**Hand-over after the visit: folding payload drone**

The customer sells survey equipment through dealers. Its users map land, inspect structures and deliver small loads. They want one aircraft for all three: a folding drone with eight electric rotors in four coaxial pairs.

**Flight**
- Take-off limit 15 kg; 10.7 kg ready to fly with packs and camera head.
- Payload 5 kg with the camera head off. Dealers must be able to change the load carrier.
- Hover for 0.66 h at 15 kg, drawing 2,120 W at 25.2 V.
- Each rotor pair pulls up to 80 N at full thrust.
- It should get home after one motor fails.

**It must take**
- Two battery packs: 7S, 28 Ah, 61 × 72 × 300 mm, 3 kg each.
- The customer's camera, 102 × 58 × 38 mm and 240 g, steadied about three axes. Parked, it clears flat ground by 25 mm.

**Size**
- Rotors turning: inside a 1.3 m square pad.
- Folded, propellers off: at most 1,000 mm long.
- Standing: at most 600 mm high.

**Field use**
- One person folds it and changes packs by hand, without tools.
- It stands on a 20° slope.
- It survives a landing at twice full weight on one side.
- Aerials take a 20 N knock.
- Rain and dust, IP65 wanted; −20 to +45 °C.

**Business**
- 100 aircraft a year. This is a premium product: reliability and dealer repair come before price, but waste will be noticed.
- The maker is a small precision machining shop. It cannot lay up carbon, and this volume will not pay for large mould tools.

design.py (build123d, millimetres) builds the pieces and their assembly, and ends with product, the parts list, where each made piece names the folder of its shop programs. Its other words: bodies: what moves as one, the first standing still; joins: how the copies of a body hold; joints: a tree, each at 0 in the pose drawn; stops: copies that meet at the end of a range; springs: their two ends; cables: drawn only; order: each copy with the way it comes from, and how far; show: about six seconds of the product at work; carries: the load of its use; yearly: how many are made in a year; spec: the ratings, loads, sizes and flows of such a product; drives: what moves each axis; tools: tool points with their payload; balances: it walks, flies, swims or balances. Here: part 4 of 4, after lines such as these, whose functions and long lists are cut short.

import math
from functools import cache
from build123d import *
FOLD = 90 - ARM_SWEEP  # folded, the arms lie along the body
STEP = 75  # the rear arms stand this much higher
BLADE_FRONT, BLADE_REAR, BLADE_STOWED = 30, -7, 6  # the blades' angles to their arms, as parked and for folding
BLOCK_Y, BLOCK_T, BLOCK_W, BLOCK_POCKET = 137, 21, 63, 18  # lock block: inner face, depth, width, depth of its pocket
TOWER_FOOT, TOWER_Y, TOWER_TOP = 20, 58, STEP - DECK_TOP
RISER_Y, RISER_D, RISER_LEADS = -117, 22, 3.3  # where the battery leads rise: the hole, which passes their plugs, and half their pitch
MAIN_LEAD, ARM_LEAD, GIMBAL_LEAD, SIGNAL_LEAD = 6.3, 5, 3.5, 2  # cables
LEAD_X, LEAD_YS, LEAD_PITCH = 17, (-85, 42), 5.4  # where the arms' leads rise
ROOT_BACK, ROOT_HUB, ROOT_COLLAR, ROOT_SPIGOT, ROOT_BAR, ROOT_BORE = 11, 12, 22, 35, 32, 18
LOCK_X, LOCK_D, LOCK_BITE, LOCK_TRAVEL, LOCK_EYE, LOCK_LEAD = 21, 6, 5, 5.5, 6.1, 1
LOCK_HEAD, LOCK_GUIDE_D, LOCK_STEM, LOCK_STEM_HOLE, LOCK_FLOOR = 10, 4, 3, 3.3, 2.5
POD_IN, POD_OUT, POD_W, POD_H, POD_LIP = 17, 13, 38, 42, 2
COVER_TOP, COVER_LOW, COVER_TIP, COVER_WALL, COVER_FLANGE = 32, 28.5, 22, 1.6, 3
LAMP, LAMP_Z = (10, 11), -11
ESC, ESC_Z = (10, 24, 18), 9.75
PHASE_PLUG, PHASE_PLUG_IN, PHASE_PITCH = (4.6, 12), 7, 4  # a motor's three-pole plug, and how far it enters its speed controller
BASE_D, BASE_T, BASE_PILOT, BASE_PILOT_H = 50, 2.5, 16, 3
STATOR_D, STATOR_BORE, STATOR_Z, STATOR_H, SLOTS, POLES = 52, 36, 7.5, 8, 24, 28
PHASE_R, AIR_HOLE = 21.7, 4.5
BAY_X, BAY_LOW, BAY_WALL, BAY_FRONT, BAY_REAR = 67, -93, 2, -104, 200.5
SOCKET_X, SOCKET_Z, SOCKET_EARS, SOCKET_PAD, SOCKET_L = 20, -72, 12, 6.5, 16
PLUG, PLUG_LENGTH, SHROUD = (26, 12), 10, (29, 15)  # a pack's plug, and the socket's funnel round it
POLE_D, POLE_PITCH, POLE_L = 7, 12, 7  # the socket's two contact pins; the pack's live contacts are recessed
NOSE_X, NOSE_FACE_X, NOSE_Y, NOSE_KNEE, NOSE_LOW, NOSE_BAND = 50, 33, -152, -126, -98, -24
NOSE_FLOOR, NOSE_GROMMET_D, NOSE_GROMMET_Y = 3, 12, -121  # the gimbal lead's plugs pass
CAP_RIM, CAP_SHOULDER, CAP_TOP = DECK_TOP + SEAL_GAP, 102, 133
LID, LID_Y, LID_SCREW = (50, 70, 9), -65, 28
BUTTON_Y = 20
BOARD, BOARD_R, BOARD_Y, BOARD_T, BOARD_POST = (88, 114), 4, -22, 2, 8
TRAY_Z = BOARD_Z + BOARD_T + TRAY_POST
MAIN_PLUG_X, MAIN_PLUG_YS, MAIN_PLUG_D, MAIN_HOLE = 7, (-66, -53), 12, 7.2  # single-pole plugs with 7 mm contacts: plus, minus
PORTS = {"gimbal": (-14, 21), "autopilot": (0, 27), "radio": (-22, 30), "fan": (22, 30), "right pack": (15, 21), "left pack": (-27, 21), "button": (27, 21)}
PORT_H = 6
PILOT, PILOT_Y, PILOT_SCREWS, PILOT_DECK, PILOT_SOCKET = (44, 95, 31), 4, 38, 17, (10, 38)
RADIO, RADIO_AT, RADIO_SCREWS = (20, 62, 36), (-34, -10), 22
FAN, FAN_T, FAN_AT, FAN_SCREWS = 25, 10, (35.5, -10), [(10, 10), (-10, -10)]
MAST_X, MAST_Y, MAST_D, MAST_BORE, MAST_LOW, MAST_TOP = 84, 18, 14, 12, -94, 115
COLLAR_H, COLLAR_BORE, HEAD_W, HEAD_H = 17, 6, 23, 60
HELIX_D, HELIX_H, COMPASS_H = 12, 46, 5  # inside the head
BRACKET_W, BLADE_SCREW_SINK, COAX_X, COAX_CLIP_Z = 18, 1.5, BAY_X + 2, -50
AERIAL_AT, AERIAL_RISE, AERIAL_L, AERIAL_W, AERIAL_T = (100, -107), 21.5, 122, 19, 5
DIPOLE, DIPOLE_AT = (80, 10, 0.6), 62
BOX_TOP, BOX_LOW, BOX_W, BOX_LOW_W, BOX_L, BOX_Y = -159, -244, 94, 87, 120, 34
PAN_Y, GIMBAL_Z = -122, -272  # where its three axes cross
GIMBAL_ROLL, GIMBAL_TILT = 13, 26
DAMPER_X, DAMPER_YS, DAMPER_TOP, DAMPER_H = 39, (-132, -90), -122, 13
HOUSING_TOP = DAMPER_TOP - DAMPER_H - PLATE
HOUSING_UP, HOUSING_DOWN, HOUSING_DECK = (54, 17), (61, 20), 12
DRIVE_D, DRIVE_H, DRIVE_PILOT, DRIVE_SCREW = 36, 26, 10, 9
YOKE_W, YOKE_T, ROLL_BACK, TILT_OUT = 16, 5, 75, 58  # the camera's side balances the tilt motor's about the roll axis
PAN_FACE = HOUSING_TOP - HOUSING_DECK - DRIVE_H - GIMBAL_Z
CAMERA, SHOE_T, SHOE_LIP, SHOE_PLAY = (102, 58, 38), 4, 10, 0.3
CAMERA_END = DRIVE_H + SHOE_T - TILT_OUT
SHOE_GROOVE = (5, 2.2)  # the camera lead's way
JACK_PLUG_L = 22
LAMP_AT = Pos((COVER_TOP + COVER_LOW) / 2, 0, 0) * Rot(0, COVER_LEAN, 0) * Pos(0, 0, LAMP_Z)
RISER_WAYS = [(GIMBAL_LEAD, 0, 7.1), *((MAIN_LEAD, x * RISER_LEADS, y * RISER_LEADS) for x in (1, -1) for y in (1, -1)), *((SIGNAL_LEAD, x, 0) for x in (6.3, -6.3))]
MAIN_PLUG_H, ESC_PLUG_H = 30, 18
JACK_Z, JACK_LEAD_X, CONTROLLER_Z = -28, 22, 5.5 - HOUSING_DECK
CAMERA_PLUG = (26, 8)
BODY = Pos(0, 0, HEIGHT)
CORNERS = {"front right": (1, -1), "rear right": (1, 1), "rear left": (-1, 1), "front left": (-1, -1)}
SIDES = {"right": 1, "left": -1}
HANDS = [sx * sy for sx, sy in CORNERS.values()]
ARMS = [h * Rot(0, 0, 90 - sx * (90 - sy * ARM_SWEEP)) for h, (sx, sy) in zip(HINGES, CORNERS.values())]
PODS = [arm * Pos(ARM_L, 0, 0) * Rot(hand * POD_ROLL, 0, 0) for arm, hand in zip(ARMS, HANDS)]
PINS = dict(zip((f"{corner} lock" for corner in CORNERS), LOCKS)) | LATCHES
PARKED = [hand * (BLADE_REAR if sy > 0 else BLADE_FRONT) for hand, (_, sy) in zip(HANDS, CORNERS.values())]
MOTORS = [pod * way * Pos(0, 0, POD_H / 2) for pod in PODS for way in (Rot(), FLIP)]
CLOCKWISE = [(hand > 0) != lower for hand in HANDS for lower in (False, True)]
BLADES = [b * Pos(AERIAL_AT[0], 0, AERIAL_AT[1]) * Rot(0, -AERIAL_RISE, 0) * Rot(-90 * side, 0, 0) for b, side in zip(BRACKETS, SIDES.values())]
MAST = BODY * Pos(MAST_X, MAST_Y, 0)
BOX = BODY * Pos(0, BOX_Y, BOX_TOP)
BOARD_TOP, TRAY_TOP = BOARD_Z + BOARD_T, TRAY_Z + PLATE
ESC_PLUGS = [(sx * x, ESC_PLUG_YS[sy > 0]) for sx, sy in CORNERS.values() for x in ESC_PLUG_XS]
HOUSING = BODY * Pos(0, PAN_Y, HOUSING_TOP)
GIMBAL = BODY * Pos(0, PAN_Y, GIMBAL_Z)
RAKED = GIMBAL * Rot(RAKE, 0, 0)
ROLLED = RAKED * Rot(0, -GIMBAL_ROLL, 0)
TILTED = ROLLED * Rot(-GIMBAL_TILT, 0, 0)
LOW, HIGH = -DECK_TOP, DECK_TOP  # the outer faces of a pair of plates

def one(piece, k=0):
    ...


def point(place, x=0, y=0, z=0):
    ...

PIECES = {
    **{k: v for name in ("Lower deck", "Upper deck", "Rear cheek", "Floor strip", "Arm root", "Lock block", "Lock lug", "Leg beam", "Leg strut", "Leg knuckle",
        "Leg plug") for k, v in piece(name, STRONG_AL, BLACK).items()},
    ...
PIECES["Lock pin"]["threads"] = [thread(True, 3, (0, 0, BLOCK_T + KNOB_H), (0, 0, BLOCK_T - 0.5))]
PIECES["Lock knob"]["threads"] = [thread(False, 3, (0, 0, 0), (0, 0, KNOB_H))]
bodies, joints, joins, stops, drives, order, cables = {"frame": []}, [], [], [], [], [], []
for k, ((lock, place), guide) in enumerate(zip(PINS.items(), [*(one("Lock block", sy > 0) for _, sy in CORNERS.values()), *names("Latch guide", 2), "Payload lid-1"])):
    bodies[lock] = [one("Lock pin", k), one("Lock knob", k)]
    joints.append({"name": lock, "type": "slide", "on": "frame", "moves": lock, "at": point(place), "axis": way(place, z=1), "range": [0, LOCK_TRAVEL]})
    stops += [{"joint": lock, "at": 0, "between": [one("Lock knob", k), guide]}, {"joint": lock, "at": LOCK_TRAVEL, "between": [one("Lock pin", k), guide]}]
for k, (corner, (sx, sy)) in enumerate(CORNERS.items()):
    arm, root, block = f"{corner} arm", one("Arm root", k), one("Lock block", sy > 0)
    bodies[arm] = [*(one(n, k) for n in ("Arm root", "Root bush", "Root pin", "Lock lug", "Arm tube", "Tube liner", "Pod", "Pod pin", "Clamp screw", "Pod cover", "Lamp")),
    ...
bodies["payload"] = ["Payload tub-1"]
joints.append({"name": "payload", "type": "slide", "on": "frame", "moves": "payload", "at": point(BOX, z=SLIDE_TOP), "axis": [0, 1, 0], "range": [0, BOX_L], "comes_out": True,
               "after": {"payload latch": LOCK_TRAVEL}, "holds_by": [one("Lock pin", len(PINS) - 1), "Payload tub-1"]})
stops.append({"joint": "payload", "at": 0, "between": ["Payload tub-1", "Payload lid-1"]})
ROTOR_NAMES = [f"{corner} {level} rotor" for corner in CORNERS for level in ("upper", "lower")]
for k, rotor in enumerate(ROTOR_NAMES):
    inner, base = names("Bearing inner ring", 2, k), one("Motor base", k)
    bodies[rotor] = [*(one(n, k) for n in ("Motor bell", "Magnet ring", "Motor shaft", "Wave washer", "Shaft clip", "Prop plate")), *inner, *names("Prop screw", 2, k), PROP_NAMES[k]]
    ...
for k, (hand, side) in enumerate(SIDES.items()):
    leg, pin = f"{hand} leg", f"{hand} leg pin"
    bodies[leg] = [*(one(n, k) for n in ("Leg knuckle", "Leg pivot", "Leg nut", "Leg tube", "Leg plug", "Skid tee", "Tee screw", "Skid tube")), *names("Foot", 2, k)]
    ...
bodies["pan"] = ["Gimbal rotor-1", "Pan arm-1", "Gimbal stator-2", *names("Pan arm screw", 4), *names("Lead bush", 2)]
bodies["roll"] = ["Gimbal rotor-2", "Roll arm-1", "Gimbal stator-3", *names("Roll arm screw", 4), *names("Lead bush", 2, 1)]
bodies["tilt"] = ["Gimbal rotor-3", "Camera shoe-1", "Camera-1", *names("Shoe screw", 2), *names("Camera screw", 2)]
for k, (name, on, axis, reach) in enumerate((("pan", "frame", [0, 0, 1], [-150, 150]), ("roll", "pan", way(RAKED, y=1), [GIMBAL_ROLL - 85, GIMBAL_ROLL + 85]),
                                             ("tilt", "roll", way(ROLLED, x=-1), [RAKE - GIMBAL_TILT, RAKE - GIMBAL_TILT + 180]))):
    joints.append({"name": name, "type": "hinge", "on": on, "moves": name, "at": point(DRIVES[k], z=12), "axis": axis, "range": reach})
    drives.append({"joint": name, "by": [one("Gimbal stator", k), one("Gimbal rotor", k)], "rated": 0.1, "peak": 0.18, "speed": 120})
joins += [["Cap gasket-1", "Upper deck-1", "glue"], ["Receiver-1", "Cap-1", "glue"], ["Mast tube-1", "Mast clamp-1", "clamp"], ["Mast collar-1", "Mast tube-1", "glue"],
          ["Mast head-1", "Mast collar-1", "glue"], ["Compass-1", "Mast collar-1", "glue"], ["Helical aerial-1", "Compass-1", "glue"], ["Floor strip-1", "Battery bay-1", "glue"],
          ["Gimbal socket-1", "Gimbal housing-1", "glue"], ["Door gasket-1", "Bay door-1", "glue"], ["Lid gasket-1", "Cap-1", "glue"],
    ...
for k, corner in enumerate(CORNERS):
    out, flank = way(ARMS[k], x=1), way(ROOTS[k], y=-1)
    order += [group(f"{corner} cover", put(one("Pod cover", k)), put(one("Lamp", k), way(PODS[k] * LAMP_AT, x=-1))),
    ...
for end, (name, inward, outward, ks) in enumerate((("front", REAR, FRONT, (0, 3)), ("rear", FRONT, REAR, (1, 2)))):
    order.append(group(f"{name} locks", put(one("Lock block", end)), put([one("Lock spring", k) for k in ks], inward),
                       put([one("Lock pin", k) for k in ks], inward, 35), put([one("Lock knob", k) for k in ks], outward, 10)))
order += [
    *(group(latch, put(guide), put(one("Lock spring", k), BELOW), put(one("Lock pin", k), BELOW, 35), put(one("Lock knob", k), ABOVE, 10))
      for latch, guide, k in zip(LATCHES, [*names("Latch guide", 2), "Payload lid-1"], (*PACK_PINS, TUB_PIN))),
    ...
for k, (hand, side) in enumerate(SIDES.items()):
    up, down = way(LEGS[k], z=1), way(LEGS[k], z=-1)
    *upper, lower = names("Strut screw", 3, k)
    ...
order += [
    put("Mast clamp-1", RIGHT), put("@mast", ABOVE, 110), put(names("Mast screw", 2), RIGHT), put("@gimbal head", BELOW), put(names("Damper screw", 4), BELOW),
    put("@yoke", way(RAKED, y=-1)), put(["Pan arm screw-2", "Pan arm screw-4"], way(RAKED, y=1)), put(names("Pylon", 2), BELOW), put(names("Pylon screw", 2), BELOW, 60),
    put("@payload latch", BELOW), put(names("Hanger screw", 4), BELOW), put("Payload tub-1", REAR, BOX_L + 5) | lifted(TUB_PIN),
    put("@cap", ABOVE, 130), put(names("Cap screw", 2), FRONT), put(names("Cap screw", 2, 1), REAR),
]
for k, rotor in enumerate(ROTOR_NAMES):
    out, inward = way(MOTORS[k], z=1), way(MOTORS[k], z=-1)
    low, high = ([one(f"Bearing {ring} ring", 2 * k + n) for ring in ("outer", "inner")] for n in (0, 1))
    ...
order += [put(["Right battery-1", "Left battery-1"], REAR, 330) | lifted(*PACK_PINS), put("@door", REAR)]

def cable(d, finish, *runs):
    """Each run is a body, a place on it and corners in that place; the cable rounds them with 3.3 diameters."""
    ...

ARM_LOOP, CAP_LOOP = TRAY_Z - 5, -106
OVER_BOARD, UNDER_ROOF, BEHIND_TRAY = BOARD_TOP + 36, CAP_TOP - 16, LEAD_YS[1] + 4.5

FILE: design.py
SOCKET_Y, SOCKET_TOP, PORT_TOP = BAY_FRONT - SOCKET_PAD - 11, SOCKET_Z + SHROUD[1] / 2, BOARD_TOP + PORT_H
GIMBAL_LEAD_Y, MAIN_TOP = RISER_Y + RISER_WAYS[0][2], BOARD_TOP + MAIN_PLUG_H
for hand, side in SIDES.items():
    for pole, colour, plug_y in zip((1, -1), ("red", "black"), MAIN_PLUG_YS):  # plus and minus are laced together, so that they enclose little
        start, rise, end = (side * (SOCKET_X + pole * POLE_PITCH / 2), SOCKET_Y), (side * RISER_LEADS, RISER_Y + pole * RISER_LEADS), (side * MAIN_PLUG_X, plug_y)
        top = MAIN_TOP + 4 * MAIN_LEAD - pole * RISER_LEADS
        cable(MAIN_LEAD, colour, ("frame", BODY, (*start, SOCKET_TOP), (*start, SOCKET_TOP + 9), (*rise, LOW - 11), (*rise, top), (*end, top), (*end, MAIN_TOP)))
    start, rise, end = (side * SOCKET_X, SOCKET_Y - 3), (side * RISER_WAYS[-2][1], RISER_Y), PORTS[f"{hand} pack"]
    cable(SIGNAL_LEAD, "grey", ("frame", BODY, (*start, SOCKET_TOP), (*start, SOCKET_TOP + 20), (*rise, LOW - 7), (*rise, PORT_TOP + 4), (side * 15, CAP_LOOP + 8, OVER_BOARD - 14),
                               (side * 15, end[1] - 12, OVER_BOARD - 14), (*end, OVER_BOARD - 14), (*end, PORT_TOP)))

for k, (corner, (sx, sy)) in enumerate(CORNERS.items()):
    arm, y = f"{corner} arm", LEAD_YS[sy > 0]
    for n, level in enumerate((-1, 1)):
        start, x, v = ESC_PLUGS[2 * k + n], sx * (LEAD_X + LEAD_PITCH / 2 * level), -HANDS[k] * level * 5.7
        climb = [(x, TOWER_Y + 22, 0), (x, TOWER_Y + 22, STEP)] if sy > 0 else []
        cable(ARM_LEAD, "black", ("frame", BODY, (*start, BOARD_TOP + ESC_PLUG_H), (*start, ARM_LOOP), (x, y, ARM_LOOP), (x, y, 0), *climb),
              (arm, ARMS[k], (-ROOT_BACK - 6 + 2 * level, v, 0), (ROOT_COLLAR + ROOT_SPIGOT, v, 0)), (arm, PODS[k], (-60, 0, level * 5.5), (POD_OUT, 0, level * 5.5)))
        for phase in (-PHASE_PITCH, 0, PHASE_PITCH):
            cable(2.3, "black", (arm, MOTORS[2 * k + n], (PHASE_R, phase, BASE_T), (PHASE_R, phase, STATOR_Z - 3)))
    inside = POD_OUT + ESC[0] + 3
    for v, colour in ((0.5, "red"), (-0.5, "black")):
        cable(1, colour, (arm, PODS[k], (inside - 3, 5 + v, -7), (inside, 5 + v, -2), (inside, 5 + v, 7 + v), (inside, -4 - v, 7 + v)),
              (arm, PODS[k] * LAMP_AT, (-COVER_WALL - 0.6, -4 - v, LAMP[1] / 2 + 1)))

(east, north), deck = PILOT_SOCKET, TRAY_TOP + PILOT_DECK - 4
front, rear, (radio_x, radio_y) = PILOT_Y - north, PILOT_Y + north, RADIO_AT
radio_top, radio_rear, beside = TRAY_TOP + RADIO[2], radio_y + RADIO[1] / 2, east + 21
cable(3, "grey", ("frame", BODY, (*PORTS["autopilot"], PORT_TOP), (*PORTS["autopilot"], PORT_TOP + 14), (beside, rear, TRAY_Z - 3), (beside, rear, deck + 16),
                      (east, rear, deck + 16), (east, rear, deck)))
cable(2, "black", ("frame", BODY, (*PORTS["radio"], PORT_TOP), (*PORTS["radio"], PORT_TOP + 8), (radio_x - 8, rear, OVER_BOARD), (radio_x - 8, rear, TRAY_TOP + 10),
                      (radio_x - 8, radio_rear, TRAY_TOP + 10)))
cable(2, "grey", ("frame", BODY, (-east, front, deck), (-east, front, radio_top + 8), (radio_x, front, radio_top + 8), (radio_x, front, radio_top)))
for pole, colour in ((1, "red"), (-1, "black")):
    x, low, level = 1.1 * pole, UNDER_ROOF - 12, CAP_TOP - 21
    cable(2, colour, ("frame", BODY, (east + x, front, deck), (east + x, front, low), (22 + x, CAP_LOOP - x, low), (-26 - x, CAP_LOOP - x, low),
                      (-1.3 - x, LID_Y + x, UNDER_ROOF), (-1.3 - x, LID_Y + x, CAP_TOP)))
    (fan_x, fan_y), to_fan = PORTS["fan"], FAN_AT[0] + 7 + x
    cable(1.2, colour, ("frame", BODY, (fan_x + x, fan_y, PORT_TOP), (fan_x + x, fan_y, PORT_TOP + 8), (to_fan, rear, OVER_BOARD), (to_fan, rear, TRAY_TOP + 6),
                        (to_fan, FAN_AT[1] + FAN / 2, TRAY_TOP + 6)))
    (key_x, key_y), flank = PORTS["button"], FAN_AT[0] - 5 + x
    cable(1.2, colour, ("frame", BODY, (key_x + x, key_y, PORT_TOP), (key_x + x, key_y, OVER_BOARD - 8), (flank, rear - 2, OVER_BOARD), (flank, rear - 2, level), (40 + x, rear - 12, level),
                        (40 + x, front - x, level), (17 - x, front - x, level), (17 - x, BUTTON_Y + 13 - x, level), (2.5 * pole, BUTTON_Y + 13 - x, level), (2.5 * pole, BUTTON_Y + 1.4, level)))


def up_the_side(side, y):
    """From under an aerial bracket, through the bay's eye, the side frame and a rear grommet."""
    return [(side * COAX_X, y, BAY_LOW - 2), (side * COAX_X, y, -2), (side * LEAD_X, y, -2), (side * LEAD_X, y, TRAY_Z - 7)]


for k, side in enumerate(SIDES.values()):
    x, z = radio_x + 2 * side, TRAY_TOP + 24 + 5 * side
    cable(1.4, "black", ("frame", BLADES[k], (DIPOLE_AT - DIPOLE[0] / 2 + 4, 0, AERIAL_T / 2 + 0.6), (DIPOLE_AT - DIPOLE[0] / 2 - 2, 0, AERIAL_T / 2 + 1), (10, 0, 11)),
          ("frame", BODY, (side * MAST_X, MAST_Y + 18, AERIAL_AT[1]), *up_the_side(side, BEHIND_TRAY), (x, BEHIND_TRAY, TRAY_Z - 2), (x, BEHIND_TRAY, z), (x, radio_rear, z)))
cable(1.4, "grey", ("frame", MAST, (0, 1.6, MAST_TOP + COLLAR_H + 6), (0, 1.6, AERIAL_AT[1] - 16), (-6, 18, AERIAL_AT[1] - 16)),
      ("frame", BODY, *up_the_side(1, BEHIND_TRAY + 1.5), (-east - 8, BEHIND_TRAY + 1.5, TRAY_Z - 7), (-east - 16, BEHIND_TRAY + 1.5, TRAY_Z + 4),
          (-east - 16, rear, deck + 12), (-east, rear, deck + 12), (-east, rear, deck)))
cable(1.4, "black", ("frame", MAST, (0, 0, MAST_TOP + COLLAR_H + 6 + COMPASS_H), (0, 0, AERIAL_AT[1] - 18), (-6, 16, AERIAL_AT[1] - 18)),
      ("frame", BODY, *up_the_side(1, LEAD_YS[1] - 4.5), (beside - 5, LEAD_YS[1] - 4.5, TRAY_Z + 2), (beside - 5, LEAD_YS[1] - 4.5, UNDER_ROOF),
       (32, CAP_LOOP, UNDER_ROOF + 4), (-14, CAP_LOOP, UNDER_ROOF + 4), (2.3, LID_Y, UNDER_ROOF + 4), (2.3, LID_Y, CAP_TOP)))

jack = HOUSING_TOP + JACK_Z
branch = (0, BOARD_Y - BOARD[1] / 2 - 8, OVER_BOARD - 8)
cable(GIMBAL_LEAD, "black", ("frame", BODY, branch, (0, GIMBAL_LEAD_Y, branch[2]), (0, GIMBAL_LEAD_Y, LOW - 20), (0, NOSE_GROMMET_Y, SOCKET_Z), (0, NOSE_GROMMET_Y, NOSE_LOW - 14),
                             (30, PAN_Y + 11, NOSE_LOW - 19), (68, PAN_Y + 10, DAMPER_TOP), (74, PAN_Y + 4, HOUSING_TOP - 6), (66, PAN_Y, jack), (HOUSING_DOWN[0] / 2 + 1 + JACK_PLUG_L, PAN_Y, jack)))
cable(SIGNAL_LEAD, "black", ("frame", BODY, branch, (0, PORTS["gimbal"][1] - 20, branch[2]), (*PORTS["gimbal"], branch[2]), (*PORTS["gimbal"], PORT_TOP)))
radio_front = radio_y - RADIO[1] / 2
cable(SIGNAL_LEAD, "blue", ("frame", BODY, branch, (0, branch[1] + 8, branch[2]), (radio_x, branch[1] + 12, OVER_BOARD + 4), (radio_x, branch[1] + 22, TRAY_TOP + 18),
                      (radio_x, radio_front, TRAY_TOP + 18)))
cable(2.5, "black", ("frame", HOUSING, (JACK_LEAD_X, 0, JACK_Z + 3), (JACK_LEAD_X, 0, CONTROLLER_Z)))
cable(1.4, "black", ("frame", HOUSING, (-4.2, 0, CONTROLLER_Z), (-4.2, 0, 1 - HOUSING_DECK)))
in_groove, over_camera = CAMERA_END - SHOE_GROOVE[1] / 2, CAMERA[2] / 2 + 3.5
for n, x in enumerate((-1.7, 0, 1.7)):  # to the roll motor, the tilt motor and the camera
    inside, behind, ahead = ROLL_BACK - 3, ROLL_BACK + YOKE_T + 4, ROLL_BACK - DRIVE_H - YOKE_T - 3.5
    down = [("frame", HOUSING, (x, 0, CONTROLLER_Z), (x, 0, -HOUSING_DECK)), ("pan", GIMBAL, (x, 0, PAN_FACE - YOKE_T - 4), (x, 42, PAN_FACE - YOKE_T - 4)), ("pan", RAKED, (x, inside, 58))]
    across_roll = [("pan", RAKED, (x, inside, 24 + x), (18 + x, inside, 19 + x), (19 + x, behind, 4 + x), (0, behind, x), (0, ROLL_BACK - 3, x)),
                   ("roll", ROLLED, (0, ahead, x), (14 - TILT_OUT, ahead, x))]
    ends = [[("pan", RAKED, (x, inside, DRIVE_D / 2))],
            [*across_roll, ("roll", ROLLED, (5 - TILT_OUT, ahead - 9, 0), (5 - TILT_OUT, DRIVE_D / 2, 0))],
            [*across_roll, ("roll", ROLLED, (4 - TILT_OUT, ahead - 8, 11), (-TILT_OUT - YOKE_T - 2, 21, 11), (-TILT_OUT - YOKE_T - 2, 6, 8), (-TILT_OUT - YOKE_T - 2, 0, 0), (3 - TILT_OUT, 0, 0)),
             ("tilt", TILTED, (in_groove, 0, 0), (in_groove, 0, over_camera), (CAMERA_END + 25, CAMERA_PLUG[1], over_camera), (CAMERA_PLUG[0] - 7, CAMERA_PLUG[1], over_camera))]]
    cable(1.5, "black", *down, *ends[n])


def spin(turns):
    return {rotor: 360 * turns for rotor in ROTOR_NAMES}


STOWED = {rotor: 360 * 9 + (-1 if CLOCKWISE[k] else 1) * (HANDS[k // 2] * BLADE_STOWED - PARKED[k // 2]) for k, rotor in enumerate(ROTOR_NAMES)}
product = {
    "name": "Coaxial X8 folding payload drone",
    "yearly": 100,
    "pieces": PIECES, "bodies": bodies, "joins": joins, "joints": joints, "stops": stops, "drives": drives, "order": order, "cables": cables,
    "springs": [{"copy": one("Lock spring", k), "from": [lock, point(place, z=LOCK_HEAD - LOCK_BITE)], "to": ["frame", point(place, z=BLOCK_T - LOCK_FLOOR)]}
                for k, (lock, place) in enumerate(PINS.items())],
    "balances": True,
    "tools": [{"on": "Payload tub-1", "at": point(BOX, z=(BOX_LOW - BOX_TOP) / 2), "payload_kg": 5}],
    "carries": [{"on": ["Payload tub-1"], "newtons": 49}],
    "show": [{"move": {**spin(4), "pan": 80, "roll": GIMBAL_ROLL, "tilt": 76}, "seconds": 1.8, "steady": True},
             {"move": {**spin(8), "pan": -80, "roll": 45, "tilt": 100}, "seconds": 1.8, "steady": True},
             {"move": {**STOWED, "pan": 0, "roll": 0, "tilt": 0}, "seconds": 1},
             {"move": {f"{corner} lock": LOCK_TRAVEL for corner in CORNERS}, "seconds": 0.3},
             {"move": {f"{corner} fold": FOLD for corner in CORNERS}, "seconds": 1.5}],
    "spec": {"grams": 10700, "volts": 25.2, "watts": 2120, "run_hours": 0.66,
             "loads": [{"on": one("Pod", k), "newtons": 80, "way": [0, 0, 1]} for k in (0, 1)]},  # a pair of rotors at full thrust
}
